An integrator that fits out robotics teaching labs wants a small robot that swings hand over hand along a ladder, like a monkey, plus the ladder to test it on. It's for one university, and they expect to order about two sets a year. It's the three-link kind: a body and two straight arms, no elbows. Their controller is already written for both shoulders on one axis and 309.8 mm from there to the middle of the rung, so those are fixed. Rungs are 12.7 mm round, the same as on the long frame they'll move it to later. On that frame it must keep going one way without ever stopping to unwind.

Our ladder needs three rungs, with gaps they can set anywhere from 300 to 400 mm. It should stand on 1.4 by 0.7 m of lab floor, be no taller than 1 m and weigh no more than 10 kg. Keep the robot under 3.3 kg so a student can hang it up alone. A swing should take less than a second, and the hand should still catch a rung that's 15 mm off to either side. It carries nothing but itself and runs without a cable to the outside.

If the power goes while it's hanging, it mustn't drop. The operator has to be able to stop it from outside the arms' reach. Students will crash it, so a broken arm or hand should be swapped on the bench with hand tools, and they should be able to see the hands working. I'm aiming for about €3,000 a set, parts and making together. How and where things get made is up to you.

**Design reasoning**

**What one hand must carry**

1. **Load.** I plan for a 2.89 kg robot, which hangs with 28 N. A pendulum released from level pulls three times its weight at the bottom, so one hand must take 85 N. With both hands on the ladder, gaps of 300 to 400 mm put the arms 29° to 40° from upright.

**Getting the free arm past the body**

2. **Motors outside, arms inside.** The free arm passes under the body, so the body may cross an arm's plane only on the shoulder axis. The arm plates' inner faces are 114 mm apart, with controller and battery between them and a motor outside each. Motors back to back in the middle would need no long through-tube. But two 0.47 kg motors centred 89.5 mm out have about nine times the yaw inertia they would have at 22.5 mm, which steadies a robot hanging from one hand. The middle body stays within 114 mm of the axis and the wrist starts at 124 mm, leaving 10 mm.

3. **A tube through the motors joins the body.** The motors have 18 mm bores. A 15.97 mm stainless tube leaves 1 mm all round, and its 13 mm bore carries the cables. Hanging from one hand, it bends at the hub with 85 N × 103 mm = 8.8 N m, or 39 N/mm². Slit steel hubs clamp it and bear directly on the stators, so no acrylic lies in that joint.

4. **Direct drive.** A 10:1 gearbox would multiply the rotor's inertia a hundredfold at the arm and spoil the free swing. The gimbal motor gives 1.2 N m continuous, 2.2 N m peak and 200 rpm. With its centre of mass taken at the servo, holding an arm level needs about 0.389 kg × 9.81 × 0.218 m = 0.83 N m. A swing needs an estimated 0.9 N m and 180 rpm, still to be tested. If the 200 rpm is for the motor's rated 24 V, only 175 remain at 21 V, so its torque and speed on a low pack must be worked out before release. If they fall short, the 21 V limit must rise or the motor must change. The worst motor bearing sees 85 × 93/16 = 494 N, under a fifth of its static rating.

5. **Plywood arms.** The hand's pull lies 54.5 mm from the arm plate's mid-plane. On 6 mm birch ply, 41 mm wide net of two screw holes, that gives 19 N/mm², against about 50 along the grain. Machined aluminium would also do, but the price aim and the crashes favour a plate that a laser cuts in minutes.

**A hand that stays shut without power**

6. **Two fingers, one servo, past dead centre.** The load tries to open the fingers with 85 N × 31 mm, which puts 112 N in the links. Held at the full 12.5 mm horn radius, that would take 1.4 N m, twice the servo's steady 0.7. So the shut horn goes 6° past dead centre and rests on a post. The links then act on a 2 mm lever and press it there. A rigid hook needs no servo, but the robot would have to lift itself off every rung.

7. **The mouth.** Opening the horn 70° turns each finger 23.5° and takes 0.09 s at 750°/s. The tips then stand 29.5 mm from the centreline, so a rung can be 23 mm off centre. Shut, tapered teeth interleave over the rung and form a 13.7 mm eye.

8. **Hanging level.** The fingers sit 49 mm to one side of the robot's middle. The printed tips therefore run inward to 1.5 mm from it, which also leaves 3 mm between two hands on one rung. With all 85 N on the innermost tooth, the worse pivot bush takes 411 N along the hand, or 11 N/mm² on 6 × 6 mm. The aluminium finger sees about 95 N/mm².

9. **Clear hand plates.** Two clear 4 mm plates show the mechanism. Like the rung brackets, they hold the robot up, and acrylic can crack in a crash. Plates and brackets are therefore polycarbonate, which stays clear but has to be milled, at a higher price, and scratches sooner. Metal posts pass through both hand plates, so the hand's bolts clamp on metal. The pivot holes are reamed because they set the eye's size.

**Turning without end**

10. **Slip rings.** Each shoulder gains a turn every two swings, so a coiled servo lead would wind up. A 12-way ring on the axis gives supply and ground five 2 A ways each, against 5 A at servo stall. A sprung wire carries the lead round the body and turns the ring, so the lead takes no torque.

**Power and stopping**

11. **One pack, one stop circuit.** A 22.2 V, 1,300 mAh pack hangs under the deck. A stop button and a hold-to-run radio receiver lie in series, and either one cuts all four drives. Each servo has its own 7.4 V converter. The controller starts no swing below 21 V.

12. **Cables.** Those that cross the body run in the tube and leave by its ends or middle slot. The largest plug is 12.5 mm across corners and passes the bore.

**Rungs that move**

13. **Slotted aluminium profile.** Rung brackets slide along the rails, which fixed holes in a welded frame would not allow. A 12.7 × 1.2 mm stainless tube over 560 mm sees 104 N/mm² and sags 2.2 mm under 85 N.

**Making two sets a year**

No piece justifies tooling.
- Laser: acrylic carrier plates, cheeks and deck; plywood arms; foam pad; label. Fitted holes are drilled or reamed in jigs.
- Printing in PETG: wrists, finger tips, shoulder discs, ring holders and cranks, case. Tips print on their crown so that the teeth bend along the layers.
- Turning: posts, sleeves, link bushes, frame spacers, collars, hubs, tube. Collars and hubs are then slit and tapped; the tube is slotted and its seats ground.
- Milling: fingers, from laser-cut blanks; aluminium links; polycarbonate hand plates and rung brackets.
- Bending: the lead wires, from 1.5 mm spring steel.
- Sawing: profile, angle brackets, rungs.
- Circuit board: made to order.
- Bought: motors, servos, slip rings, controller, radio, receiver, battery, switches, connectors, pivot bushes, rubber sleeves, straps, gussets, feet, fasteners.

**Assembly**

1. Build both end frames, add the rails and level the feet.
2. Fit bushes and tips to the fingers; set inserts, dowels and sleeves in the wrists.
3. Build each hand on its servo plate with the horn shut, close it with the cover, and screw it to its arm.
4. Plug the switches into the power board and close the case with it. Screw the case to one cheek and the radio to the other. Then screw each arm to its rotor, and each cheek to its stator.
5. Clamp the near collar on the tube's shoulder. Add deck, spacers and carrier plates, then clamp the far collar where the spacers put it.
6. Slide each side onto the tube, clamp its hub, and screw the hub to the stator.
7. Draw the cables through; fit slip rings, lead wires and battery.
8. Bolt the rungs to the rails by their brackets, and hang the robot on them.

For service, pull the plugs, take off slip ring and hub, and slide the whole side off the tube.

**Check against the brief**

- Shoulders on one axis, 309.8 mm to the rung: met.
- 12.7 mm rungs: met; the eye has 1 mm of play.
- Three rungs, gaps 300 to 400 mm: met by the rails and the reach; the swings are to be tested.
- Ladder size: met, 1,220 × 625 mm of 1,400 × 700, and 809 mm high of 1,000.
- Ladder under 10 kg: 8.5 kg estimated; to be weighed.
- Robot under 3.3 kg: met, 2.89 kg.
- Swing under 1 s: 0.66 s estimated; to be tested.
- Rung 15 mm off: the mouth allows 23 mm; catching in motion is to be tested.
- No outside cable, no unwinding: met.
- No drop on power loss: the dead centre keeps a shut hand shut; its strength is to be tested, with the tips' pull test below.
- Stop from out of reach: met for the drives, by letting go of the fob; the robot then swings on until it settles. Both stops act through one transistor, which can fail shorted, so a second must be added in series.
- Arm or gripper swapped with hand tools: met. The wrist is replaced whole, since its sleeves are glued in.
- Gripper visible: met.
- €3,000: not costed, so open until parts and making are priced at two sets a year. Laser-cut sheet, printing, stock profile and a hobby servo serve it.

Weak spots, all still open:
- The shoulders have no brakes, so after a stop the robot swings until it settles. The buyer must say whether that counts as stopped; if not, it needs brakes.
- No sensor measures the hand's angle on the rung; it comes from the inertial unit and the shoulder encoder. I have to ask whether their controller can work with that, or the hand needs a sensor.
- A hand blocked near dead centre multiplies the servo's force in the links. A broken link or pin lets its finger open and the robot fall. The links are therefore aluminium and not acrylic, but because the horn's lever shrinks to nothing at dead centre, a sample hand must show that links and pins survive a full servo stall with a finger jammed there. If they don't, the converters' current limit must come down or the links and pins get thicker.
- The long printed tips need a pull test at 85 N, all on the innermost tooth. That proves no margin, so a sample pair must also hold 2 × 85 = 170 N there, or the tips must get thicker and heavier.
- Acrylic can crack in a crash, and the cheeks, carrier plates and deck are acrylic. They must change to polycarbonate unless the buyer agrees to keep spares.

I won't release the model that follows for making until the motor is worked out on a low pack, the second stop transistor is added, the buyer has answered on brakes, hand sensor and acrylic, the sample hand has survived its stall and the tips have held their 170 N.

design.py (build123d, millimetres) builds the pieces and their assembly, and ends with product, the parts list, where each made piece names the folder of its shop programs. Its other words: bodies: what moves as one, the first standing still; joins: how the copies of a body hold; joints: a tree, each at 0 in the pose drawn; stops: copies that meet at the end of a range; loops: pins that close a linkage; cables: drawn only; order: each copy with the way it comes from, and how far; show: about six seconds of the product at work; yearly: how many are made in a year; spec: the ratings, loads, sizes and flows of such a product; drives: what moves each axis; tools: tool points with their payload. Part 1 of 3:

FILE: design.py
"""Three-link brachiating robot, hanging from two bars of its test ladder."""
import math

from build123d import *


# ---------------------------------------------------------------- sizes
# Fasteners. On the robot, every screw without a locknut is set with a thread locker that is safe for acrylic and polycarbonate.
M3_CLEAR, M4_CLEAR, M5_CLEAR, M3_CORE, M4_CORE = 3.4, 4.5, 5.5, 2.5, 3.3
BUTTON_HEAD = {2.5: (4.7, 1.4, 1.5), 3: (5.7, 1.65, 2), 4: (7.6, 2.2, 2.5), 5: (9.5, 2.75, 3)}  # ISO 7380: across, high, key
CAP_HEAD, CLAMP_SCREW_L = (7, 4, 3), 16  # ISO 4762 M4
DOG_SCREW_L, DOG_D, DOG_L = 10, 2.5, 1.25  # ISO 4028 M4
WASHER = {3: (3.2, 7, 0.5), 4: (4.3, 9, 0.8), 5: (5.3, 10, 1)}  # ISO 7089: bore, outside, thickness
LARGE_WASHER = (3.2, 9, 0.8)  # ISO 7093 M3
INSERT = {2.5: (3.5, 4), 3: (4, 6), 4: (5, 8)}  # heat-set inserts: hole, length. The knurl is 0.5 larger and melts into the wall; they are drawn at the hole's size
DOWEL_D, ROTOR_DOWEL_L, WRIST_DOWEL_L, DOWEL_SHORT = 3, 14, 10, 0.5  # ISO 2338; each ends that much short of its hole in the arm plate
DOWEL_HOLE, GLUED_DOWEL_HOLE = DOWEL_D - 0.1, DOWEL_D + 0.1  # tight in plywood; set with epoxy in the print, which a press would craze
THIN, THICK = 4, 6  # the two sheet thicknesses: acrylic, polycarbonate, and aluminium for the links
EDGE_BREAK = 0.4

# Main switch
ROCKER_SWITCH_L = 21  # rim length, in front of the panel
ROCKER_SWITCH_W = 15  # rim width
ROCKER_SWITCH_RIM = 2  # rim thickness
ROCKER_SWITCH_CUT_L = 19.2  # cut-out length
ROCKER_SWITCH_CUT_W = 13  # cut-out width
ROCKER_SWITCH_PANEL_MIN = 0.8  # thinnest panel
ROCKER_SWITCH_PANEL_MAX = 2.5  # thickest panel
ROCKER_SWITCH_DEPTH = 12.5  # body depth behind the panel's front, without the tabs
ROCKER_SWITCH_TILT = 10  # tilt of the rocker to either side
ROCKER_SWITCH_TAB_W = 4.8  # width of the push-on tabs
ROCKER_SWITCH_TAB_L = 7.5  # length of the tabs
ROCKER_SWITCH_TABS = [[0, 0], [7, 0]]  # tabs' places, x and y

# Plain bush of the fingers
FLANGED_BUSH_BORE = 6  # shaft diameter
FLANGED_BUSH_OD = 8  # housing bore
FLANGED_BUSH_L = 6  # length in all, flange included
FLANGED_BUSH_FLANGE = 12  # flange diameter
FLANGED_BUSH_T = 1  # flange thickness
FLANGED_BUSH_CH = 0.5  # length of the lead-in outside

# Ladder
RAIL_W, POST_W = 25.4, 30  # T-slot profiles, both for slot-6 nuts
SLOT = {RAIL_W: (6.5, 2.2, 14.3, 8.4), POST_W: (6.2, 3, 16.3, 9.2)}  # opening, lip, width inside, depth
SLOT_WEB, PROFILE_R, PROFILE_CORE = 2.2, 1.5, 5
RAIL_L = 1220
POST_L = 740
CROSS_L = 505
RIGHT_POST_X = 473
FOOT_H, FOOT_D, FOOT_STUD = 11, 20, 20
FOOT_THREAD, FOOT_OUT, FOOT_NUT_T, FOOT_PAD_D, FOOT_PAD_T = 22, 7, 3, 18, 3
BRACKET_LEG, BRACKET_T, BRACKET_W, BRACKET_HOLES = 76, 5, 25, (19, 57)
GUSSET_LEG, GUSSET_STRUT, GUSSET_SLOT_L, GUSSET_SLOT_W, GUSSET_SLOT_AT = 85, 4, 42, 12, 27
T_NUT_L, T_NUT_W, T_NUT_T, T_NUT_END, T_NUT_BEVEL = 17, 10.6, 5, 6, 1.8
T_NUT_RIB_W, T_NUT_RIB_H, T_NUT_BALL, T_NUT_BALL_OUT = 5.9, 0.9, 3, 1.2
BAR_GAP, BAR_D, BAR_WALL, BAR_L, BAR_RISE = 310, 12.7, 1.2, 625, 24
BAR_HOLE, BAR_SCREW_PITCH, BAR_BRACKET_TOP_R, BAR_BRACKET_FOOT_R = 13.1, 50, 11, 9
SLEEVE_D, SLEEVE_L, SLEEVE_TIGHT = 14.5, 26, 0.5
SPARE_SCREW_X = {-1: 255, 1: -51}  # one parked in the top slot of each rail
SPARE_SPACER_D, SPARE_SPACER_BORE, SPARE_SPACER_L = 7.5, 5.2, 5
RAIL_Y = (CROSS_L + POST_W) / 2
POST_FOOT = FOOT_PAD_T + FOOT_H + FOOT_OUT
POST_TOP = POST_FOOT + POST_L
RAIL_Z = POST_TOP + RAIL_W / 2
BAR_Z = RAIL_Z + BAR_RISE
LEFT_POST_X = RIGHT_POST_X - RAIL_L + POST_W

# Arm: x across, y from the shoulder to the hand, z from the plate's inner face toward the other arm
ARM_LENGTH = 309.8
ARM_W, ARM_END, ARM_T = 50, 161, 6
LABEL_W, LABEL_L, LABEL_T, LABEL_AT = 16, 76, 0.5, 83
DISC_T, DISC_SPIGOT_D, DISC_SPIGOT_H, DISC_BORE = 4, 24, 4, 18.6
PRINT_PLAY = 0.4
WRIST_START, WRIST_START_W, WRIST_START_T = 124, 47, 13
WRIST_FLARE, WRIST_FULL, WRIST_CROTCH, WRIST_END, WRIST_FORK = 148, 180, 179, 204, 44
WRIST_SCREW_AT, WRIST_SCREW_PITCH, WRIST_HOLE_DEEP = 142, 20, 10.5
WRIST_DOWEL_X, ARM_DOWEL_DEEP = 17, 4

# Hand
HAND_W, HAND_GAP, HAND_START, HAND_CORNER_R = 77, 20, 165, 20
FORK_BOLTS = [(-31, 196), (31, 196), (0, 172)]
TOP_BOLT, TOP_R = (0, 247), 8
ACCESS_D, TOP_POST_D = 8, 10
POST_FIT, POST_CLEAR = 6, 6.3  # the posts' holes: reamed where they locate, and milled elsewhere
SERVO_AT = 218
FINGER_W, FINGER_T, FINGER_L, FINGER_LEAN = 14, 5, 110, 12
TAIL_X, PIVOT_ALONG, SPARE_ALONG = 36, 24, 10
ROW_START, ROW_PITCH, ROW_COUNT = 57, 6, 9
TIP_START, TIP_END, TIP_HALF, TIP_OUT, TIP_CHAMFER = 85, 113, 11.5, 20, 3
TIP_GAP, TIP_FULL, TIP_NOSE_X = 3, 8, -3  # between the two hands on one bar; the tip's back slopes from TIP_FULL along the bar to TIP_NOSE_X at its inner end
TIP_SCREWS, TIP_SEAT, TIP_COUNTERBORE = (93, 105), 4.5, 6.4
EYE_D, EYE_PARTING = BAR_D + 1, 1.6
HOOK_ANGLE, HOOK_REACH, RAMP_OPEN = 115, 5, 4.5
NOTCH_W, TOOTH_ROOT_W, TOOTH_NOSE_W = 8, 7, 2.4  # the teeth taper, and find their notches
POST_D, POST_BASE_H, PIVOT_PLAY, SLEEVE_BORE = FLANGED_BUSH_BORE - 0.03, 4.5, 0.4, 3.2
BOSS_ROOT_R, POST_CHAMFER = 2, 0.3
HORN_R, HORN_OUTER_R, HORN_W, HORN_T, HORN_HUB_D = 12.5, 18.5, 7, 4, 11
HORN_TURN, PAST_CENTRE = 70, 6  # shut, the horn lies past dead centre, and the load presses it on its stop
STOP_BOSS_D, STOP_BOSS_H = 10, 10
LINK_W, LINK_HOLE, LINK_PLAY = 11, 5.1, 0.6
LINK_BUSH_D, LINK_FLANGE_D, LINK_FLANGE_T, LINK_BUSH_CHAMFER = 5, 8, 1, 0.3
LEAN = math.radians(FINGER_LEAN)
PIVOT = (TAIL_X - PIVOT_ALONG * math.sin(LEAN), SERVO_AT + PIVOT_ALONG * math.cos(LEAN))
EYE_AT = ARM_LENGTH - (EYE_D - BAR_D) / 2  # the eye hangs on the bar by its crown
EYE = Vector(-TAIL_X, EYE_AT - SERVO_AT).rotate(Axis.Z, -FINGER_LEAN)  # its centre, from the finger's tail
FINGER_Z = POST_BASE_H + FLANGED_BUSH_T
FINGER_TOP = FINGER_Z + FINGER_T
BOSS_H = HAND_GAP - FINGER_Z - FLANGED_BUSH_T - PIVOT_PLAY
LINK_WAY = Vector(TAIL_X, 0) - Vector(HORN_R, 0).rotate(Axis.Z, -PAST_CENTRE)  # from the horn's pin to the finger's
LINK_L, LINK_SLANT = LINK_WAY.length, math.degrees(math.atan2(LINK_WAY.Y, LINK_WAY.X))
HORN_FLANK = math.degrees(math.acos((HORN_HUB_D - HORN_W) / 2 / HORN_OUTER_R))
STOP_POST = tuple(Vector(0, SERVO_AT) + (Vector(HORN_OUTER_R, 0) + Vector((HORN_W + STOP_BOSS_D) / 2, 0).rotate(Axis.Z, -HORN_FLANK)).rotate(Axis.Z, -PAST_CENTRE))[:2]
LINK_BUSH_L = THIN + LINK_PLAY + LINK_FLANGE_T
FINGER_ROW = [ROW_START + k * ROW_PITCH for k in range(ROW_COUNT)]
FITTED_BOLTS, FREE_BOLTS = [*FORK_BOLTS[:2], (-PIVOT[0], PIVOT[1]), PIVOT], [FORK_BOLTS[2], TOP_BOLT, STOP_POST]

# Standard-size hobby servo, from the underside of its ears
SERVO_L, SERVO_W, SERVO_UP, SERVO_DOWN, SERVO_AXIS = 40.4, 20, 10, 26.7, 10.1
SERVO_EARS, SERVO_EAR_T, SERVO_PITCH, SERVO_EAR_HOLE = 54.5, 2.5, (10, 49.5), 4.4
SERVO_BOSS_D, SERVO_BOSS_H, SERVO_WINDOW_PLAY = 13, 1.6, 0.5
SPLINE_D, SPLINE_ROOT, SPLINE_TEETH, SPLINE_H, SPLINE_HOLE = 5.9, 5.4, 25, 3.8, 4.8
SERVO_MID = SERVO_AXIS - SERVO_L / 2
SERVO_Z = -THIN - SERVO_EAR_T
SPLINE_TOP = SERVO_UP + SERVO_BOSS_H + SPLINE_H
SERVO_SCREWS = [(x * SERVO_PITCH[0] / 2, SERVO_AT + SERVO_MID + y * SERVO_PITCH[1] / 2) for x in (-1, 1) for y in (-1, 1)]

# Shoulder motor (6020 gimbal type), from the rotor's face
MOTOR_D, MOTOR_L, MOTOR_BORE = 66.7, 45, 18
ROTOR_L, ROTOR_WALL, ROTOR_FACE, ROTOR_BOSS_R = 26, 2, 11, 22
ROTOR_PILOT_D, ROTOR_PILOT_H, ROTOR_PCD, ROTOR_THREAD = 22, 1.5, 36, 10
STATOR_PCD, STATOR_THREAD, STATOR_BACK, STATOR_HUB_R, STATOR_ROOM_R = 58, 11, 7, 21, 25
BEARING_BORE, BEARING_D, BEARING_W, BEARINGS_AT = 25, 37, 7, (12, 28)  # 6805
WINDING_R, WINDING_AT, WINDING_L, MOTOR_SLOTS, MOTOR_POLES, AIR_GAP = 28, 13, 12.5, 24, 20, 0.6
PORT_X, PORT_Z, PORT_FACE = 9, 38, 30

# Body: x across, y along the shoulder axis, z from that axis upward
BODY_LEAN, ROBOT_Y, ARM_Y = 14, -6, 57
CHEEK_R, CHEEK_FOOT, CHEEK_FOOT_R = 34.5, (18, -88), 6
WINDOW_W, WINDOW_H, WINDOW_AT, WINDOW_R = 30, 22, -51, 4
CASE_SCREWS, CASE_PAD_T, CASE_PAD_TOP, CASE_PAD_BOTTOM = [(-8, -79), (8, -79)], 8, -3, -13
SPINE_TUBE, SPINE_D, SPINE_BORE, SPINE_FLOAT = 18, 15.97, 13, 0.3  # the far collar stands that much off its shoulder
SPINE_SLOT_L, SPINE_SLOT_W, DOG_HOLE = 44, 8, 2.6
COLLAR_D, COLLAR_PCD = 36, 25
COLLAR_T, COLLAR_BORE, HUB_T, HUB_LIP, HUB_CLAMP_Z = 11, 16, 18.5, 1.5, 13
PILOT_D, PILOT_L, PILOT_HOLE, CHEEK_HOLE = MOTOR_BORE - 0.03, 3.5, MOTOR_BORE + 0.3, COLLAR_D + 0.4
SLIT_W, CLAMP_Y, CLAMP_SEAT, CLAMP_NOTCH_Y = 1.5, -13, 6, -9
CARRIER_Y, CARRIER_TOP_R, CARRIER_CORNER_R = 44, 20, 7
FRAME_SPACERS = [(19, -24), (15, -106)]  # each on both sides
FRAME_SPACER_D, FRAME_SPACER_THREAD, FRAME_SPACER_DRILLED = 8, 10, 13
DECK_W, DECK_TOP, TAB_W, TAB_X, TAB_PLAY = 60, -52, 12, 13, 0.5
CONTROLLER_W, CONTROLLER_L, CONTROLLER_PITCH, PCB_T = 58, 85, (50, 77), 1.6
STANDOFF_L, STANDOFF_AF = 10, 5.5
BATTERY_W, BATTERY_L, BATTERY_R = 39, 80, 3  # a 6S 1300 mAh pack of 75 x 38 x 39, and its protection board
PAD_T, PAD_SQUEEZED, PAD_W, PAD_L = 3, 2, 34, 70
STRAP_W, STRAP_T, STRAP_Y = 16, 1.2, 22
RADIO_W, RADIO_H, RADIO_AT = 34, 18, -78
RECEIVER_W, RECEIVER_L, RECEIVER_H, RECEIVER_Y = 18, 30, 7, 3
CASE_W, CASE_H, CASE_WALL, CASE_CHAMFER, CASE_R, CASE_POST, CASE_POST_H = 44, 42, 2, 10, 2, 7.5, 7
BOARD_TOP, BOARD_PITCH, BOARD_HOLE = -69, 37, 2.7
ROCKER_AT, ROCKER_CUT = (7, -90), (ROCKER_SWITCH_CUT_W, ROCKER_SWITCH_CUT_L + 0.2)  # longer for a 2 mm wall
STOP_AT, STOP_BARREL, STOP_HOLE, STOP_CAP_D, STOP_OUT, STOP_DEEP = (-9, -92), 12, 12.4, 15, 14, 18
MOTOR_Y = ARM_Y + ARM_T + DISC_T
CHEEK_Y = MOTOR_Y + MOTOR_L
CHEEK_FACE = CHEEK_Y + THICK
HUB_FACE = CHEEK_Y + HUB_T
SPINE_L = 2 * (HUB_FACE - HUB_LIP)
SPINE_SHOULDERS = (SPINE_FLOAT + COLLAR_T - CARRIER_Y, CARRIER_Y - COLLAR_T)
DOG_HOLES = [(1, CHEEK_Y + HUB_CLAMP_Z), (-1, CARRIER_Y - COLLAR_T / 2), (-1, -CHEEK_Y - HUB_CLAMP_Z)]  # side and place: near hub, near collar, far hub
TIP_IN = ARM_Y - FINGER_Z - FINGER_T / 2 - TIP_GAP / 2
CASE_TOP, CASE_Y = BOARD_TOP - PCB_T, CASE_W / 2 - CHEEK_Y
CONTROLLER_Z = DECK_TOP + STANDOFF_L
BATTERY_Z = DECK_TOP - THIN - PAD_SQUEEZED - BATTERY_W / 2

# Slip ring on the shoulder axis, and the wire that carries the servo lead to it
RING_D, RING_L, RING_ROTOR_D, RING_PROUD, RING_STUB_D, RING_STUB_L, RING_BORE = 12.5, 22, 8, 0.5, 5, 5, 3.4
HOLDER_LEG_D, HOLDER_LEG_H, HOLDER_T, HOLDER_R, HOLDER_SEAT, HOLDER_THREAD, HOLDER_DRILLED, GLUE_PLAY = 9, 20, 9, 10, 2, 7.5, 10, 0.2
DRIVER_R, CRANK_R, CRANK_END_R, CRANK_AT = 4.5, 6, 3, -45
BOW_D, BOW_SCREW, BOW_EYE_R, BOW_EYE_TURN, BOW_TAIL, BOW_LEAVES, BOW_FLAT, BOW_OVER = 1.5, (24, 174), 3, 185, 3, -72, 10, 6
RING_Y = HUB_FACE + HOLDER_LEG_H + HOLDER_SEAT
DRIVER_Y = RING_Y + RING_L + RING_PROUD
BOW_Z, BOW_OUT = -THIN - LARGE_WASHER[2] - BOW_D / 2, ARM_Y - DRIVER_Y - RING_STUB_L - BOW_OVER
BOW_CORNERS = [((42, 136, -44), 100), ((68, 72, -98), 80), ((50, -6, -125), 30), ((22, -22, BOW_OUT), 10)]  # in the arm's frame, each with its radius
BOW_END_R = 4

# Keyed connectors: the plug's nose (wide, thick, long), and how far its grip stands out
CONNECTOR = {"VH": (6.4, 7, 8, 7), "MF": (9.6, 3.9, 7, 7), "XT30": (10.2, 5.2, 4.5, 10), "GH3": (4.75, 3.2, 4, 3), "GH": (6, 3.2, 4, 3), "GH5": (7.25, 3.2, 4, 3)}
SOCKET_WALL, SOCKET_FLOOR, KEY, PLUG_TIGHT = 0.75, 1.5, 1, 0.03
BATTERY_SOCKET, FAR_MOTOR_SOCKET, NEAR_MOTOR_SOCKET = (0, -9), (-5.5, -16.8), (0, 10.5)  # on the power board
LINK_SOCKET, NEAR_SERVO_SOCKET, FAR_SERVO_SOCKET = (7, -17.5), (7, 18), (-7, 18)
MAIN_SOCKET, STOP_SOCKET = (0, -3.1), (0, 5.65)  # under it
VH_PITCH, VH_HOLE, XT30_PITCH, XT30_HOLE = 3.96, 1.7, 5, 1.8
LEAD_SOCKET_BACK, LEAD_SOCKET_AT = 7, (209, -25)  # on the servo's flank
CONTROLLER_PORTS = {"link": ("GH5", 2, -9), "near CAN": ("GH", -4, -1), "far CAN": ("GH", 2, 7), "radio": ("GH", -2, 13)}

BASE = (Align.CENTER, Align.CENTER, Align.MIN)
HANGING = (Align.CENTER, Align.CENTER, Align.MAX)


# ---------------------------------------------------------------- shared outlines
def polar(radius, degrees, centre=(0, 0)):
    return (centre[0] + radius * math.cos(math.radians(degrees)), centre[1] + radius * math.sin(math.radians(degrees)))


def grid(across, along, centre=(0, 0)):
    return [(centre[0] + x * across / 2, centre[1] + y * along / 2) for x in (-1, 1) for y in (-1, 1)]


ROTOR_SCREWS = [polar(ROTOR_PCD / 2, a) for a in range(45, 360, 90)]
ROTOR_DOWELS = [polar(ROTOR_PCD / 2, a) for a in (0, 180)]
STATOR_SCREWS = [polar(STATOR_PCD / 2, a) for a in range(90, 360, 120)]
COLLAR_SCREWS = [polar(COLLAR_PCD / 2, a) for a in range(90, 360, 120)]
HOLDER_SCREWS = [polar(COLLAR_PCD / 2, a) for a in (30, 150)]
WRIST_DOWELS = [(side * WRIST_DOWEL_X, WRIST_SCREW_AT) for side in (-1, 1)]
WRIST_SCREWS = grid(WRIST_SCREW_PITCH, WRIST_SCREW_PITCH, (0, WRIST_SCREW_AT))
ROTOR_DOWEL_DEEP, WRIST_DOWEL_DEEP = ROTOR_DOWEL_L + DOWEL_SHORT - DISC_T - ARM_T, WRIST_DOWEL_L + DOWEL_SHORT - ARM_DOWEL_DEEP
SPACER_SCREWS = [(side * x, z) for x, z in FRAME_SPACERS for side in (-1, 1)]


def wrapped(circles):
    """The outline drawn tight round circles (x, y, radius), listed anticlockwise."""
    pairs = list(zip(circles, circles[1:] + circles[:1]))
    normals = [math.degrees(math.atan2(b[1] - a[1], b[0] - a[0]) - math.acos((a[2] - b[2]) / math.dist(a[:2], b[:2]))) for a, b in pairs]
    with BuildSketch() as outline:
        with BuildLine():
            for (a, b), before, normal in zip(pairs, normals[-1:] + normals, normals):
                CenterArc(a[:2], a[2], before, (normal - before) % 360)
                Line(polar(a[2], normal, a), polar(b[2], normal, b))
        make_face()
    return outline.sketch


def spline_section():
    with BuildSketch() as section:
        Polygon(*[polar((SPLINE_D, SPLINE_ROOT)[k % 2] / 2, k * 180 / SPLINE_TEETH) for k in range(2 * SPLINE_TEETH)], align=None)
    return section.sketch


def nose_section(kind, tight=0):
    """A plug's nose, keyed by one cut corner."""
    w, t = CONNECTOR[kind][:2]
    with BuildSketch() as section:
        Rectangle(w + tight, t + tight)
        chamfer(section.vertices().group_by(Axis.X)[-1].sort_by(Axis.Y)[-1], KEY)
    return section.sketch


def socket_height(kind):
    return SOCKET_FLOOR + CONNECTOR[kind][2]


# ---------------------------------------------------------------- ladder
def profile_section(size):
    opening, lip_t, inside, deep = SLOT[size]
    half, web = size / 2, SLOT_WEB / math.sqrt(2)
    lip, floor = half - lip_t, half - deep
    slot = [(half, opening / 2), (lip, opening / 2), (lip, inside / 2), (inside / 2 + web, inside / 2), (floor, floor - web)]
    with BuildSketch() as section:
        RectangleRounded(size, size, PROFILE_R)
        with PolarLocations(0, 4):
            Polygon(*slot, *[(x, -y) for x, y in reversed(slot)], align=None, mode=Mode.SUBTRACT)
        Circle(PROFILE_CORE / 2, mode=Mode.SUBTRACT)
    return section.sketch


def make_rail():
    with BuildPart() as rail:
        extrude(profile_section(RAIL_W), amount=RAIL_L)
    return rail.part


def make_cross_member():
    with BuildPart() as member:
        extrude(profile_section(POST_W), amount=CROSS_L)
    return member.part


def make_post():
    with BuildPart() as post:
        extrude(profile_section(POST_W), amount=POST_L)
        Cylinder(6 / 2, FOOT_THREAD, align=BASE, mode=Mode.SUBTRACT)  # M6 for the foot
    return post.part


def make_angle_bracket(leg=BRACKET_LEG):
    with BuildPart() as bracket:
        with BuildSketch():
            Rectangle(leg, BRACKET_T, align=Align.MIN)
            Rectangle(BRACKET_T, leg, align=Align.MIN)
        extrude(amount=BRACKET_W / 2, both=True)
        with Locations(*[Location((at, 0, 0), (90, 0, 0)) for at in BRACKET_HOLES], *[Location((0, at, 0), (0, 90, 0)) for at in BRACKET_HOLES]):
            Cylinder(M5_CLEAR / 2, 2 * BRACKET_T, mode=Mode.SUBTRACT)
    return bracket.part


def make_gusset():
    inner = GUSSET_LEG - GUSSET_STRUT * math.sqrt(2)
    middle = (GUSSET_LEG + BRACKET_T) / 2
    with BuildPart() as gusset:
        with BuildSketch():
            Polygon((GUSSET_LEG, BRACKET_T), (BRACKET_T, GUSSET_LEG), (BRACKET_T, inner), (inner, BRACKET_T), align=None)
        extrude(amount=BRACKET_W / 2, both=True)
        with BuildSketch(Plane((middle, middle, 0), (1, -1, 0), (1, 1, 0))):
            with Locations((-GUSSET_SLOT_AT, 0), (GUSSET_SLOT_AT, 0)):
                RectangleRounded(GUSSET_SLOT_L, GUSSET_SLOT_W, GUSSET_SLOT_W / 3)  # the key reaches the screws through these
        extrude(amount=-GUSSET_STRUT, mode=Mode.SUBTRACT)
        add(make_angle_bracket(GUSSET_LEG))
    return gusset.part


def make_t_nut():
    """Its shoulders at z = 0, the slot along x."""
    with BuildPart() as nut:
        with Locations((T_NUT_L / 2 - T_NUT_END, 0)):
            Box(T_NUT_L, T_NUT_W, T_NUT_T, align=HANGING)
            chamfer(nut.edges().filter_by(Axis.X).group_by(Axis.Z)[0], T_NUT_BEVEL)
            Box(T_NUT_L, T_NUT_RIB_W, T_NUT_RIB_H, align=BASE)
        with Locations((T_NUT_L - T_NUT_END - T_NUT_BALL * 0.7, 0, T_NUT_BALL / 2 - T_NUT_T - T_NUT_BALL_OUT)):
            Sphere(T_NUT_BALL / 2)
        Hole(5 / 2)
    return nut.part


def make_spacer(length, outside, bore):
    with BuildPart() as spacer:
        Cylinder(outside / 2, length, align=BASE)
        Hole(bore / 2)
    return spacer.part


def make_foot_nut():
    with BuildPart() as nut:
        with BuildSketch():
            RegularPolygon(10 / 2, 6, major_radius=False)
            Circle(6 / 2, mode=Mode.SUBTRACT)
        extrude(amount=FOOT_NUT_T)
    return nut.part


def make_foot_pad():
    with BuildPart() as pad:
        Cylinder(FOOT_PAD_D / 2, FOOT_PAD_T, align=HANGING)
    return pad.part


def make_foot():
    with BuildPart() as foot:
        with BuildSketch():
            RegularPolygon(6, 6, major_radius=False)
        extrude(amount=-FOOT_H)
        with Locations((0, 0, -FOOT_H)):
            Cylinder(FOOT_D / 2, FOOT_H / 2, align=BASE)
        Cylinder(6 / 2, FOOT_STUD, align=BASE)
    return foot.part


def make_bar():
    with BuildPart() as bar:
        Cylinder(BAR_D / 2, BAR_L)
        Cylinder(BAR_D / 2 - BAR_WALL, BAR_L, mode=Mode.SUBTRACT)
        chamfer(bar.edges().filter_by(GeomType.CIRCLE), EDGE_BREAK)
    return bar.part


def make_bar_bracket():
    feet = [(side * BAR_SCREW_PITCH / 2, 0) for side in (-1, 1)]
    with BuildPart() as bracket:
        with BuildSketch():
            add(wrapped([*[(*foot, BAR_BRACKET_FOOT_R) for foot in feet], (0, BAR_RISE, BAR_BRACKET_TOP_R)]))
            with Locations(*feet):
                Circle(M5_CLEAR / 2, mode=Mode.SUBTRACT)
            with Locations((0, BAR_RISE + (BAR_HOLE - BAR_D) / 2)):  # the bar lies in the bottom of its hole
                Circle(BAR_HOLE / 2, mode=Mode.SUBTRACT)
        extrude(amount=THICK)
    return bracket.part


def make_sleeve():
    with BuildPart() as sleeve:
        Cylinder(SLEEVE_D / 2, SLEEVE_L, align=BASE)
        Cylinder((BAR_D - SLEEVE_TIGHT) / 2, SLEEVE_L, align=BASE, mode=Mode.SUBTRACT)
    return sleeve.part


# ---------------------------------------------------------------- arm
def make_arm_plate():
    with BuildPart() as plate:
        with BuildSketch():
            Rectangle(ARM_W, ARM_END, align=(Align.CENTER, Align.MIN))
            Circle(ARM_W / 2)
            Circle((DISC_SPIGOT_D + PRINT_PLAY) / 2, mode=Mode.SUBTRACT)
            with Locations(*ROTOR_SCREWS, *WRIST_SCREWS):
                Circle(M4_CLEAR / 2, mode=Mode.SUBTRACT)
            with Locations(*ROTOR_DOWELS):
                Circle(DOWEL_HOLE / 2, mode=Mode.SUBTRACT)
        extrude(amount=ARM_T)
        with Locations(*[(x, y, ARM_T) for x, y in WRIST_DOWELS]):
            Hole(DOWEL_HOLE / 2, ARM_DOWEL_DEEP)
    return plate.part


def make_label():
    with BuildPart() as label:
        with BuildSketch():
            RectangleRounded(LABEL_W, LABEL_L, 1)
        extrude(amount=LABEL_T)
    return label.part


def make_shoulder_disc():
    """Centres the arm plate on the rotor's pilot, and keeps it clear of the bottom case."""
    seat, seat_deep = (ROTOR_PILOT_D + PRINT_PLAY) / 2, ROTOR_PILOT_H + PRINT_PLAY
    bore, rim, spigot, top = DISC_BORE / 2, MOTOR_D / 2, DISC_SPIGOT_D / 2, DISC_T + DISC_SPIGOT_H
    with BuildPart() as disc:
        with BuildSketch(Plane.XZ):
            Polygon((seat + EDGE_BREAK, 0), (rim - EDGE_BREAK, 0), (rim, EDGE_BREAK), (rim, DISC_T), (spigot, DISC_T), (spigot, top - EDGE_BREAK), (spigot - EDGE_BREAK, top),
                    (bore, top), (bore, seat_deep + seat - bore), (seat, seat_deep), (seat, EDGE_BREAK), align=None)
        revolve(axis=Axis.Z)
        with Locations(*ROTOR_SCREWS):
            Hole(M4_CLEAR / 2)
        with Locations(*ROTOR_DOWELS):
            Hole((DOWEL_D + PRINT_PLAY) / 2)
    return disc.part


def make_wrist():
    """The black fork between the hand's two plates, with a tongue for the arm plate."""
    side = [(WRIST_START_W / 2, WRIST_START), (ARM_W / 2, WRIST_FLARE), (HAND_W / 2, WRIST_FULL), (HAND_W / 2, WRIST_END), (WRIST_FORK / 2, WRIST_END), (WRIST_FORK / 2, WRIST_CROTCH)]
    with BuildPart() as wrist:
        with BuildSketch() as outline:
            Polygon(*side, *[(-x, y) for x, y in reversed(side)], align=None)
            fillet(outline.vertices().filter_by(lambda v: v.Y in (WRIST_FLARE, WRIST_FULL)), 20)
            fillet(outline.vertices().filter_by(lambda v: v.Y in (WRIST_START, WRIST_CROTCH, WRIST_END)), 3)
        extrude(amount=HAND_GAP)
        with BuildSketch(Plane.YZ):  # the tongue thins toward the shoulder
            Polygon((WRIST_START, WRIST_START_T), (HAND_START, HAND_GAP), (WRIST_START, HAND_GAP), align=None)
        extrude(amount=HAND_W, both=True, mode=Mode.SUBTRACT)
        with Locations(*[(x, y, HAND_GAP) for x, y in FORK_BOLTS]):
            CounterSinkHole(POST_FIT / 2, POST_FIT / 2 + EDGE_BREAK, HAND_GAP, 90)
        with Locations(*[Location((x, y, 0), (180, 0, 0)) for x, y in WRIST_DOWELS]):
            Hole(GLUED_DOWEL_HOLE / 2, WRIST_DOWEL_DEEP)
        with Locations(Location((*BOW_SCREW, 0), (180, 0, 0))):
            CounterSinkHole(INSERT[3][0] / 2, INSERT[3][0] / 2 + EDGE_BREAK, INSERT[3][1] + 2, 90)
        with Locations(*[Location((x, y, 0), (180, 0, 0)) for x, y in WRIST_SCREWS]):  # heat-set inserts
            CounterSinkHole(INSERT[4][0] / 2, INSERT[4][0] / 2 + EDGE_BREAK, WRIST_HOLE_DEEP, 90)
    return wrist.part


# ---------------------------------------------------------------- hand
def hand_outline():
    corner, ear = (HAND_W / 2 - HAND_CORNER_R, HAND_START + HAND_CORNER_R), HAND_W / 2 - PIVOT[0]
    with BuildSketch() as outline:
        add(wrapped([(*corner, HAND_CORNER_R), (*PIVOT, ear), (*TOP_BOLT, TOP_R), (-PIVOT[0], PIVOT[1], ear), (-corner[0], corner[1], HAND_CORNER_R)]))
        with Locations(*FITTED_BOLTS):  # H7: these set the eye's size and place
            Circle(POST_FIT / 2, mode=Mode.SUBTRACT)
        with Locations(*FREE_BOLTS):
            Circle(POST_CLEAR / 2, mode=Mode.SUBTRACT)
    return outline.sketch


def make_servo_plate():
    with BuildPart() as plate:
        with BuildSketch():
            add(hand_outline())
            with Locations((0, SERVO_AT + SERVO_MID)):  # window and holes of a standard-size servo
                RectangleRounded(SERVO_W + SERVO_WINDOW_PLAY, SERVO_L + SERVO_WINDOW_PLAY, 1, mode=Mode.SUBTRACT)
            with Locations(*SERVO_SCREWS, BOW_SCREW):
                Circle(M3_CLEAR / 2, mode=Mode.SUBTRACT)
        extrude(amount=THIN)
    return plate.part


def make_cover_plate():
    with BuildPart() as plate:
        with BuildSketch():
            add(hand_outline())
            with Locations((0, SERVO_AT)):  # for the key, to the horn's screw
                Circle(ACCESS_D / 2, mode=Mode.SUBTRACT)
        extrude(amount=THIN)
    return plate.part


def finger_outline():
    with BuildSketch() as outline:
        Rectangle(FINGER_W, FINGER_L, align=(Align.CENTER, Align.MIN))
        fillet(outline.vertices().group_by(Axis.Y)[-1], 2)
        Circle(FINGER_W / 2)
    return outline.sketch


def make_finger():
    """From the link's pin at the tail along +y. The tip is screwed to the last and the third last of the row of M3 holes.

    The boss holds two bushes 15 mm over their ends, since the robot hangs to one side of the finger
    """
    with BuildPart() as finger:
        extrude(finger_outline(), amount=FINGER_T)
        with Locations((0, PIVOT_ALONG)):
            Box(FINGER_W, FINGER_W, BOSS_H, align=BASE)
        roots = finger.edges().filter_by(Axis.X).filter_by_position(Axis.Z, FINGER_T, FINGER_T).filter_by_position(Axis.Y, 0, ROW_START)
        fillet(roots, BOSS_ROOT_R)
        with Locations(*[(0, y) for y in (0, SPARE_ALONG, *FINGER_ROW)]):
            Hole(3 / 2)
        with Locations((0, PIVOT_ALONG, BOSS_H)):  # H7, for the flanged bushes
            CounterSinkHole(FLANGED_BUSH_OD / 2, FLANGED_BUSH_OD / 2 + EDGE_BREAK, BOSS_H, 90)
    return finger.part


def finger_tip(inward, teeth, notches):
    """Half of the hook over the bar; inward is the way along z to the robot's middle. Its two teeth reach over the bar, into the notches of the other tip.

    Under the eye the two tips only widen, so they can't pinch a bar that lies too deep, and the robot's weight draws it up a ramp into the crown.
    The crown runs on to the robot's middle, so that the robot hangs level from one hand
    """
    def at(across, along):
        return tuple(EYE + Vector(across, along).rotate(Axis.Z, -FINGER_LEAN))[:2]

    def crown(across):
        return (TIP_END - EYE.Y + across * math.sin(LEAN)) / math.cos(LEAN)

    r, parting, notch, whole = EYE_D / 2, EYE_PARTING / 2, HOOK_REACH + 1, TIP_IN + TIP_OUT
    across, along = (Vector(*axis).rotate(Axis.Z, -FINGER_LEAN) for axis in ((1, 0), (0, 1)))
    slope = (TIP_HALF - TIP_NOSE_X) / (TIP_IN - TIP_FULL)
    with BuildPart() as tip:
        with BuildSketch(Plane.XY.offset(-inward * TIP_OUT)):
            Polygon((TIP_HALF, TIP_START), (TIP_HALF, TIP_END - TIP_CHAMFER), (TIP_HALF - TIP_CHAMFER, TIP_END), at(parting, crown(parting)), at(parting, 0),
                    at(r, 0), (-FINGER_W / 2, TIP_START), align=None)
        extrude(amount=whole, dir=(0, 0, inward))
        with BuildSketch(Plane.XZ):  # the back slopes to both ends
            Polygon((TIP_HALF, TIP_FULL), (TIP_HALF - slope * (whole - TIP_FULL), whole), (TIP_HALF, whole), align=None)
            mirror(about=Plane.XZ)
        extrude(amount=TIP_END, dir=(0, 1, 0), mode=Mode.SUBTRACT)
        for z in teeth:
            with BuildPart():
                with BuildSketch(Plane.XY.offset(inward * z)):
                    Polygon(at(parting, 0), at(parting, crown(parting)), at(-HOOK_REACH, crown(-HOOK_REACH)), at(-HOOK_REACH, r + HOOK_REACH), at(*polar(r, HOOK_ANGLE)), align=None)
                extrude(amount=NOTCH_W / 2, both=True)
                with BuildSketch(Plane((EYE.X, EYE.Y, inward * z), across, along)):
                    Polygon((parting, -TOOTH_ROOT_W / 2), (parting, TOOTH_ROOT_W / 2), (-HOOK_REACH, TOOTH_NOSE_W / 2), (-HOOK_REACH, -TOOTH_NOSE_W / 2), align=None)
                extrude(amount=2 * crown(0), mode=Mode.INTERSECT)
        with BuildSketch(*[Plane.XY.offset(inward * z) for z in notches]):
            Polygon(at(0, 0), at(notch, 0), at(notch, 2 * crown(0)), at(0, 2 * crown(0)), align=None)
        extrude(amount=NOTCH_W / 2, both=True, mode=Mode.SUBTRACT)
        with Locations((EYE.X, EYE.Y)):
            Hole(r)
        with BuildSketch(Plane((0, TIP_START, inward * PRINT_PLAY / 2), (1, 0, 0), (0, 1, 0))):  # for the finger
            Rectangle(FINGER_W + PRINT_PLAY, FINGER_T + PRINT_PLAY)
        extrude(amount=FINGER_L - TIP_START, mode=Mode.SUBTRACT)
        with Locations((-FINGER_W / 2, TIP_START, inward * PRINT_PLAY / 2)):  # the socket is open where the ramp runs out on the finger's edge, and leads the finger in there
            Box(FINGER_W, 2 * RAMP_OPEN, FINGER_T + PRINT_PLAY, mode=Mode.SUBTRACT)
        with Locations(*[Location((0, y, -inward * TIP_OUT), (90 + 90 * inward, 0, 0)) for y in TIP_SCREWS]):
            CounterBoreHole(M3_CLEAR / 2, TIP_COUNTERBORE / 2, TIP_OUT - FINGER_T / 2 - TIP_SEAT, TIP_OUT + FINGER_T + 2)
    return tip.part


FIRST_TEETH = (TIP_IN - NOTCH_W / 2, 1.5 * NOTCH_W - TIP_OUT)
SECOND_TEETH = tuple(z - NOTCH_W for z in FIRST_TEETH)


def make_finger_tip():
    return finger_tip(1, FIRST_TEETH, SECOND_TEETH)


def make_second_finger_tip():
    return finger_tip(-1, SECOND_TEETH, FIRST_TEETH)


def make_link():
    with BuildPart() as link:
        with BuildSketch():
            with Locations((LINK_L / 2, 0)):
                SlotCenterToCenter(LINK_L, LINK_W)
            with Locations((0, 0), (LINK_L, 0)):
                Circle(LINK_HOLE / 2, mode=Mode.SUBTRACT)
        extrude(amount=THIN)
    return link.part


def make_link_bush():
    """Flange at z = 0. Its screw draws it tight, and the link turns on it."""
    with BuildPart() as bush:
        Cylinder(LINK_BUSH_D / 2, LINK_BUSH_L, align=BASE)
        chamfer(bush.edges().sort_by(Axis.Z)[-1], LINK_BUSH_CHAMFER)
        Cylinder(LINK_FLANGE_D / 2, LINK_FLANGE_T, align=BASE)
        Hole(SLEEVE_BORE / 2)
    return bush.part


def stepped_post(base_d=0, base_h=0):
    """Its ends pass through both plates and are faced flush with the sheet, so that the bolt bears on metal and not on polycarbonate"""
    with BuildPart() as post:
        with Locations((0, 0, -THIN)):
            Cylinder(POST_D / 2, HAND_GAP + 2 * THIN, align=BASE)
        Hole(SLEEVE_BORE / 2)
        chamfer(post.edges().filter_by(GeomType.CIRCLE).sort_by(SortBy.RADIUS)[-2:], POST_CHAMFER)
        if base_h:
            with BuildSketch():
                Circle(base_d / 2)
                Circle(POST_D / 2, mode=Mode.SUBTRACT)
            extrude(amount=base_h)
    return post.part


def make_pivot_post():
    return stepped_post(FLANGED_BUSH_FLANGE, POST_BASE_H)


def make_stop_post():
    """The horn rests on its boss, so that the hand stays shut without power. The servo's end point is set just there."""
    return stepped_post(STOP_BOSS_D, STOP_BOSS_H)


def make_top_post():
    return stepped_post(TOP_POST_D, HAND_GAP)


def make_wrist_sleeve():
    return stepped_post()


def make_flanged_bush_bush():
    with BuildPart() as bush:
        with Locations((0, 0, FLANGED_BUSH_T - FLANGED_BUSH_L)):
            Cylinder(FLANGED_BUSH_OD / 2, FLANGED_BUSH_L, align=(Align.CENTER, Align.CENTER, Align.MIN))
        chamfer(bush.edges().filter_by(GeomType.CIRCLE).sort_by(Axis.Z)[0], FLANGED_BUSH_CH, FLANGED_BUSH_CH * math.tan(math.radians(30)), reference=bush.faces().filter_by(GeomType.CYLINDER)[0])
        Cylinder(FLANGED_BUSH_FLANGE / 2, FLANGED_BUSH_T, align=(Align.CENTER, Align.CENTER, Align.MIN))
        Cylinder(FLANGED_BUSH_BORE / 2, 3 * FLANGED_BUSH_L, mode=Mode.SUBTRACT)
        rims = bush.edges().filter_by(GeomType.CIRCLE)
        chamfer(rims.group_by(Axis.Z)[-1].sort_by(SortBy.RADIUS)[0], 0.3 * FLANGED_BUSH_T)
        fillet(rims.group_by(Axis.Z)[-1].sort_by(SortBy.RADIUS)[-1], 0.2 * FLANGED_BUSH_T)
    return bush.part


def make_servo_case():
    with BuildPart() as case:
        with BuildSketch(Plane.XY.offset(-SERVO_DOWN)):
            with Locations((0, SERVO_MID)):
                RectangleRounded(SERVO_W, SERVO_L, 1)
        extrude(amount=SERVO_DOWN + SERVO_UP)
        for z in (SERVO_UP / 2, -SERVO_DOWN * 2 / 3):  # seams between lid, middle and floor
            with BuildSketch(Plane.XY.offset(z)):
                with Locations((0, SERVO_MID)):
                    Rectangle(SERVO_W + 1, SERVO_L + 1)
                    RectangleRounded(SERVO_W - 0.5, SERVO_L - 0.5, 1, mode=Mode.SUBTRACT)
            extrude(amount=0.3, mode=Mode.SUBTRACT)
        with BuildSketch():
            with Locations((0, SERVO_MID)):
                RectangleRounded(SERVO_W, SERVO_EARS, 1.6)
            with Locations(*grid(*SERVO_PITCH, (0, SERVO_MID))):
                Circle(SERVO_EAR_HOLE / 2, mode=Mode.SUBTRACT)
        extrude(amount=SERVO_EAR_T)
        with BuildSketch(Plane.XY.offset(SERVO_UP)):
            Circle(SERVO_BOSS_D / 2)
            with Locations((0, -8)):  # over the last idler gear
                Circle(5)
        extrude(amount=SERVO_BOSS_H)
        with Locations((0, 0, SERVO_UP + SERVO_BOSS_H)):
            Hole(SPLINE_D / 2 + 0.05, 2 * SPLINE_H)
        with Locations(*[(x, y, -SERVO_DOWN) for x, y in grid(SERVO_W - 5, SERVO_L - 5, (0, SERVO_MID))]):  # wells of the four case screws
            Hole(1.8, 1)
    return case.part


def make_servo_output():
    with BuildPart() as output:
        with Locations((0, 0, SPLINE_TOP - SPLINE_H)):
            Cylinder(SPLINE_D / 2, 2 * SPLINE_H - 0.1, align=HANGING)
        with BuildSketch(Plane.XY.offset(SPLINE_TOP - SPLINE_H)):
            add(spline_section())
        extrude(amount=SPLINE_H)
        with Locations((0, 0, SPLINE_TOP)):
            Hole(3 / 2, SPLINE_HOLE)
    return output.part


def make_horn():
    """Double arm for the 25-tooth spline; its top at z = 0."""
    seat = FINGER_TOP - SERVO_Z - SPLINE_TOP
    with BuildPart() as horn:
        with BuildSketch():
            add(wrapped([(HORN_OUTER_R, 0, HORN_W / 2), (0, 0, HORN_HUB_D / 2), (-HORN_OUTER_R, 0, HORN_W / 2), (0, 0, HORN_HUB_D / 2)]))
            with Locations(*[(side * x, 0) for side in (-1, 1) for x in (0, HORN_R, HORN_OUTER_R)][1:]):
                Circle(3 / 2, mode=Mode.SUBTRACT)
        extrude(amount=-HORN_T)
        Cylinder(HORN_HUB_D / 2 - 1, seat + SPLINE_H - 0.5, align=HANGING)
        with BuildSketch(Plane.XY.offset(-seat)):
            add(spline_section())
        extrude(amount=-SPLINE_H, mode=Mode.SUBTRACT)
        Hole(SLEEVE_BORE / 2)
    return horn.part


# ---------------------------------------------------------------- shoulder motor
MOTOR_PORTS = {"XT30": Plane((PORT_X, -PORT_FACE, PORT_Z), (1, 0, 0), (0, -1, 0)), "GH": Plane((-PORT_X, -PORT_FACE, PORT_Z), (1, 0, 0), (0, -1, 0))}


def make_motor_rotor():
    rim, bore, pilot, shaft = MOTOR_D / 2, MOTOR_BORE / 2, ROTOR_PILOT_D / 2, BEARING_BORE / 2
    end, floor = MOTOR_L - STATOR_BACK - 1, 2 * ROTOR_WALL
    with BuildPart() as rotor:
        with BuildSketch(Plane.XZ):
            Polygon((bore, -ROTOR_PILOT_H), (pilot, -ROTOR_PILOT_H), (pilot, 0), (rim - 1, 0), (rim, 1), (rim, ROTOR_L), (rim - ROTOR_WALL, ROTOR_L), (rim - ROTOR_WALL, floor),
                    (ROTOR_BOSS_R, floor), (ROTOR_BOSS_R, ROTOR_FACE), (shaft + 1.5, ROTOR_FACE), (shaft + 1.5, BEARINGS_AT[0]), (shaft, BEARINGS_AT[0]), (shaft, end), (bore, end), align=None)
        revolve(axis=Axis.Z)
        with Locations(*ROTOR_SCREWS):
            Cylinder(4 / 2, ROTOR_THREAD, align=BASE, mode=Mode.SUBTRACT)
        with Locations(*ROTOR_DOWELS):
            Cylinder(DOWEL_D / 2, ROTOR_DOWEL_DEEP, align=BASE, mode=Mode.SUBTRACT)
    return rotor.part


def make_motor_magnets():
    with BuildPart() as magnets:
        with BuildSketch(Plane.XY.offset(WINDING_AT)):
            Circle(MOTOR_D / 2 - ROTOR_WALL)
            Circle(WINDING_R + AIR_GAP, mode=Mode.SUBTRACT)
            with PolarLocations(WINDING_R + AIR_GAP, MOTOR_POLES):
                Rectangle(3.6, 1.5, mode=Mode.SUBTRACT)
        extrude(amount=WINDING_L)
    return magnets.part


def make_motor_stator():
    rim, seat, front, back = MOTOR_D / 2, BEARING_D / 2, ROTOR_L + 0.5, MOTOR_L - STATOR_BACK
    first, second = BEARINGS_AT
    with BuildPart() as stator:
        with BuildSketch(Plane.XZ):
            Polygon((seat, first), (STATOR_HUB_R, first), (STATOR_HUB_R, front), (rim, front), (rim, MOTOR_L - 1), (rim - 1, MOTOR_L), (MOTOR_BORE / 2, MOTOR_L), (MOTOR_BORE / 2, back),
                    (STATOR_ROOM_R, back), (STATOR_ROOM_R, second + BEARING_W), (seat, second + BEARING_W), (seat, second), (seat - 1.5, second), (seat - 1.5, first + BEARING_W),
                    (seat, first + BEARING_W), align=None)
        revolve(axis=Axis.Z)
        with Locations(*[(x, y, MOTOR_L) for x, y in STATOR_SCREWS]):
            Hole(4 / 2, STATOR_THREAD)
        with Locations(*[(x, y, MOTOR_L) for x, y in COLLAR_SCREWS]):
            Hole(3 / 2, STATOR_BACK)
        with Locations((0, -PORT_FACE, PORT_Z)):
            Box(MOTOR_D, 5, 10, align=(Align.CENTER, Align.MAX, Align.CENTER), mode=Mode.SUBTRACT)
        for kind, mouth in MOTOR_PORTS.items():
            extrude(mouth * nose_section(kind), amount=-CONNECTOR[kind][2], mode=Mode.SUBTRACT)
    return stator.part


def make_motor_winding():
    with BuildPart() as winding:
        with BuildSketch(Plane.XY.offset(WINDING_AT)):
            Circle(WINDING_R)
            Circle(STATOR_HUB_R, mode=Mode.SUBTRACT)
            with PolarLocations(WINDING_R, MOTOR_SLOTS):
                Rectangle(10, 1, mode=Mode.SUBTRACT)
        extrude(amount=WINDING_L)
    return winding.part


def make_motor_driver():
    """The ring board in the base, with the driver and the angle sensor."""
    with BuildPart() as driver:
        with BuildSketch(Plane.XY.offset(MOTOR_L - STATOR_BACK)):
            Circle(STATOR_ROOM_R - 0.5)
            Circle(BEARING_BORE / 2 + 2, mode=Mode.SUBTRACT)
        extrude(amount=-PCB_T)
        with Locations((0, 0, MOTOR_L - STATOR_BACK - PCB_T)):
            with PolarLocations(STATOR_HUB_R, 7):
                Box(4, 5, 1, align=HANGING)
    return driver.part


def make_inner_ring():
    with BuildPart() as ring:
        Cylinder((BEARING_BORE + BEARING_D) / 4 - 0.05, BEARING_W, align=BASE)
        Hole(BEARING_BORE / 2)
    return ring.part


def make_outer_ring():
    with BuildPart() as ring:
        Cylinder(BEARING_D / 2, BEARING_W, align=BASE)
        Hole((BEARING_BORE + BEARING_D) / 4)
    return ring.part


# ---------------------------------------------------------------- slip ring
def make_ring_stator():
    with BuildPart() as stator:
        Cylinder(RING_D / 2, RING_L, align=BASE)
        with Locations((0, 0, RING_L)):
            CounterBoreHole(RING_BORE / 2, RING_ROTOR_D / 2 + 0.05, RING_L - 2, RING_L)
    return stator.part


def make_ring_rotor():
    """Its shoulder at z = 0."""
    with BuildPart() as rotor:
        Cylinder(RING_ROTOR_D / 2, RING_L + RING_PROUD - 2.1, align=HANGING)
        Cylinder(RING_STUB_D / 2, RING_STUB_L, align=BASE)
        Hole(RING_BORE / 2)
    return rotor.part


def make_ring_holder():
    """A bridge on the hub. The cables leave the spine under it, and turn down between its legs."""
    seat = (RING_D + GLUE_PLAY) / 2
    with BuildPart() as holder:
        with BuildSketch(Plane.XY.offset(HOLDER_LEG_H)):
            add(wrapped([(0, 0, HOLDER_R), *[(*spot, HOLDER_LEG_D / 2) for spot in HOLDER_SCREWS]]))
        extrude(amount=HOLDER_T)
        with Locations(*HOLDER_SCREWS):
            Cylinder(HOLDER_LEG_D / 2, HOLDER_LEG_H, align=BASE)
            Hole(M3_CLEAR / 2)
        with BuildSketch(Plane.XZ.shift_origin((0, 0, HOLDER_LEG_H))):  # the ring stops on the cone
            cone = HOLDER_SEAT + GLUE_PLAY / 2
            Polygon((0, 0), (seat - cone, 0), (seat, cone), (seat, HOLDER_T - EDGE_BREAK), (seat + EDGE_BREAK, HOLDER_T), (0, HOLDER_T), align=None)
        revolve(axis=Axis.Z, mode=Mode.SUBTRACT)
    return holder.part


def make_ring_crank():
    """On the slip ring's rotor; the bow turns it, so that the lead takes no torque."""
    with BuildPart() as crank:
        with BuildSketch():
            add(wrapped([(0, 0, DRIVER_R), (CRANK_R, 0, CRANK_END_R)]))
            Circle((RING_STUB_D + GLUE_PLAY) / 2, mode=Mode.SUBTRACT)
            with Locations((CRANK_R, 0)):
                Circle((BOW_D + GLUE_PLAY) / 2, mode=Mode.SUBTRACT)
        extrude(amount=RING_STUB_L)
    return crank.part

def bow_path():
    """Straights and arcs in turn, in the arm's frame: from the eye on the hand, round the outside of the body, into the slip ring's crank."""
    eye = [Vector(*polar(BOW_EYE_R, BOW_LEAVES + 90 + turn, BOW_SCREW), BOW_Z) for turn in (BOW_EYE_TURN, BOW_EYE_TURN / 2, 0)]
    crank = polar(CRANK_R, CRANK_AT)
    corners = [(eye[2] + Vector(polar(BOW_FLAT, BOW_LEAVES)), BOW_END_R), *[(Vector(at), r) for at, r in BOW_CORNERS], (Vector(*crank, BOW_OUT), BOW_END_R)]
    end = Vector(*crank, ARM_Y - DRIVER_Y)
    with BuildLine():
        path = [Line(eye[0] - Vector(polar(BOW_TAIL, BOW_LEAVES + BOW_EYE_TURN)), eye[0]), ThreePointArc(*eye)]
        for (corner, radius), after in zip(corners, [at for at, _ in corners[1:]] + [end]):
            comes, goes = (corner - path[-1] @ 1).normalized(), (after - corner).normalized()
            reach = radius * math.tan(math.radians(comes.get_angle(goes)) / 2)
            path += [Line(path[-1] @ 1, corner - comes * reach), TangentArc(corner - comes * reach, corner + goes * reach, tangent=comes)]
        path.append(Line(path[-1] @ 1, end))
    return path


def make_lead_bow():
    """A spring wire that is sleeved together with the servo lead. It keeps the lead's curve at every angle of the arm, clear of cheek, case and cables"""
    path = bow_path()
    with BuildPart() as bow:
        with BuildSketch(Plane(path[0] @ 0, z_dir=path[0] % 0)):
            Circle(BOW_D / 2)
        sweep(path=Wire([part.edge() for part in path]))
    return bow.part


# ---------------------------------------------------------------- body
def make_cheek():
    x, z = CHEEK_FOOT
    with BuildPart() as cheek:
        with BuildSketch():
            add(wrapped([(0, 0, CHEEK_R), (-x, z, CHEEK_FOOT_R), (x, z, CHEEK_FOOT_R)]))
            Circle(CHEEK_HOLE / 2, mode=Mode.SUBTRACT)
            with Locations(*STATOR_SCREWS):
                Circle(M4_CLEAR / 2, mode=Mode.SUBTRACT)
            with Locations(*CASE_SCREWS):
                Circle(M3_CLEAR / 2, mode=Mode.SUBTRACT)
            with Locations((0, WINDOW_AT)):  # the cables pass here
                RectangleRounded(WINDOW_W, WINDOW_H, WINDOW_R, mode=Mode.SUBTRACT)
        extrude(amount=THICK)
    return cheek.part


def make_spine():
    """Joins the three parts of the body through the hollow motors, so that the arms can pass between them"""
    with BuildPart() as spine:
        Cylinder(SPINE_D / 2, SPINE_L)
        with BuildSketch(Plane.XY.offset(SPINE_SHOULDERS[0])):
            Circle(SPINE_TUBE / 2)
        extrude(amount=SPINE_SHOULDERS[1] - SPINE_SHOULDERS[0])
        Hole(SPINE_BORE / 2)
        chamfer(spine.edges().group_by(Axis.Z)[0] + spine.edges().group_by(Axis.Z)[-1], EDGE_BREAK)
        with Locations(*[Location((0, 0, z), (0, 90 * side, 0)) for side, z in DOG_HOLES]):
            Cylinder(DOG_HOLE / 2, SPINE_D, align=BASE, mode=Mode.SUBTRACT)
        with BuildSketch(Plane.XZ):  # the cables leave here for the controller and the battery
            SlotOverall(SPINE_SLOT_L, SPINE_SLOT_W, rotation=90)
        extrude(amount=SPINE_D, mode=Mode.SUBTRACT)
    return spine.part


def slit_collar(length, clamp_z, lip=0):
    """Its flange face at z = 0, the pilot below. An M4 screw across the slit clamps it on the spine, and a dog-point screw keys it there."""
    with BuildPart() as collar:
        Cylinder(COLLAR_D / 2, length, align=BASE)
        chamfer(collar.edges().filter_by(GeomType.CIRCLE), EDGE_BREAK)
        Cylinder(PILOT_D / 2, PILOT_L, align=HANGING)
        with Locations(Location((0, 0, -PILOT_L), (180, 0, 0))):
            CounterBoreHole(SPINE_BORE / 2, COLLAR_BORE / 2, PILOT_L + length - lip, PILOT_L + length)
        ends = collar.edges().filter_by(GeomType.CIRCLE).group_by(Axis.Z)
        chamfer(ends[0], POST_CHAMFER)
        chamfer(ends[-1].sort_by(SortBy.RADIUS)[0], EDGE_BREAK)
        with Locations(*COLLAR_SCREWS):
            Hole(M3_CLEAR / 2)
        with BuildSketch():
            Rectangle(SLIT_W, COLLAR_D, align=(Align.CENTER, Align.MAX))
            with Locations((CLAMP_SEAT, CLAMP_NOTCH_Y)):  # seat of the clamp screw's head
                Rectangle(COLLAR_D, COLLAR_D, align=(Align.MIN, Align.MAX))
        extrude(amount=length, both=True, mode=Mode.SUBTRACT)
        with Locations(Location((0, CLAMP_Y, clamp_z), (0, 90, 0))):
            Cylinder(M4_CLEAR / 2, COLLAR_D, align=BASE, mode=Mode.SUBTRACT)
            Cylinder(4 / 2, COLLAR_D, align=HANGING, mode=Mode.SUBTRACT)
        with Locations(Location((0, 0, clamp_z), (0, 90, 0))):
            Cylinder(4 / 2, COLLAR_D, align=BASE, mode=Mode.SUBTRACT)
    return collar.part


def make_collar():
    """Carries a carrier plate"""
    return slit_collar(COLLAR_T, COLLAR_T / 2)


def make_motor_hub():
    """Passes through the cheek and bears on the stator itself, piloted in its bore. Its lip stops on the spine's end."""
    with BuildPart() as hub:
        add(slit_collar(HUB_T, HUB_CLAMP_Z, HUB_LIP))
        with Locations(*[(x, y, HUB_T) for x, y in HOLDER_SCREWS]):
            Hole(3 / 2, HOLDER_THREAD)
            Hole(M3_CORE / 2, HOLDER_DRILLED)
    return hub.part


def make_carrier_plate():
    deck_z = DECK_TOP - THIN / 2
    corners = [FRAME_SPACERS[1], (DECK_W / 2 - CARRIER_CORNER_R, deck_z), FRAME_SPACERS[0]]
    with BuildPart() as plate:
        with BuildSketch():
            add(wrapped([*[(x, z, CARRIER_CORNER_R) for x, z in corners], (0, 0, CARRIER_TOP_R), *[(-x, z, CARRIER_CORNER_R) for x, z in reversed(corners)]]))
            Circle(PILOT_HOLE / 2, mode=Mode.SUBTRACT)
            with Locations(*COLLAR_SCREWS):
                Circle(M3_CLEAR / 2, mode=Mode.SUBTRACT)
            with Locations(*SPACER_SCREWS):
                Circle(M4_CLEAR / 2, mode=Mode.SUBTRACT)
            with Locations((-TAB_X, deck_z + TAB_PLAY / 2), (TAB_X, deck_z + TAB_PLAY / 2)):  # the deck's tabs lie on the floors of these
                Rectangle(TAB_W + TAB_PLAY, THIN + TAB_PLAY, mode=Mode.SUBTRACT)
        extrude(amount=THIN)
    return plate.part


def make_deck():
    with BuildPart() as deck:
        with BuildSketch():
            RectangleRounded(DECK_W, 2 * CARRIER_Y - TAB_PLAY, 2)
            with Locations((-TAB_X, 0), (TAB_X, 0)):
                RectangleRounded(TAB_W, 2 * (CARRIER_Y + THIN), 1)
            with Locations(*grid(DECK_W, 2 * STRAP_Y)):  # notches for the straps
                RectangleRounded(DECK_W - BATTERY_W, STRAP_W + 3, 1, mode=Mode.SUBTRACT)
            with Locations(*grid(*CONTROLLER_PITCH)):
                Circle(M3_CLEAR / 2, mode=Mode.SUBTRACT)
        extrude(amount=THIN)
    return deck.part


def make_frame_spacer():
    with BuildPart() as spacer:
        Cylinder(FRAME_SPACER_D / 2, 2 * CARRIER_Y)
        chamfer(spacer.edges().filter_by(GeomType.CIRCLE), EDGE_BREAK)
        with Locations((0, 0, CARRIER_Y), Location((0, 0, -CARRIER_Y), (180, 0, 0))):  # M4 in each end, drilled on past the thread
            Cylinder(4 / 2, FRAME_SPACER_THREAD, align=HANGING, mode=Mode.SUBTRACT)
            Cylinder(M4_CORE / 2, FRAME_SPACER_DRILLED, align=HANGING, mode=Mode.SUBTRACT)
    return spacer.part


def make_pad():
    with BuildPart() as pad:
        with BuildSketch():
            RectangleRounded(PAD_W, PAD_L, 3)
        extrude(amount=PAD_T)
    return pad.part
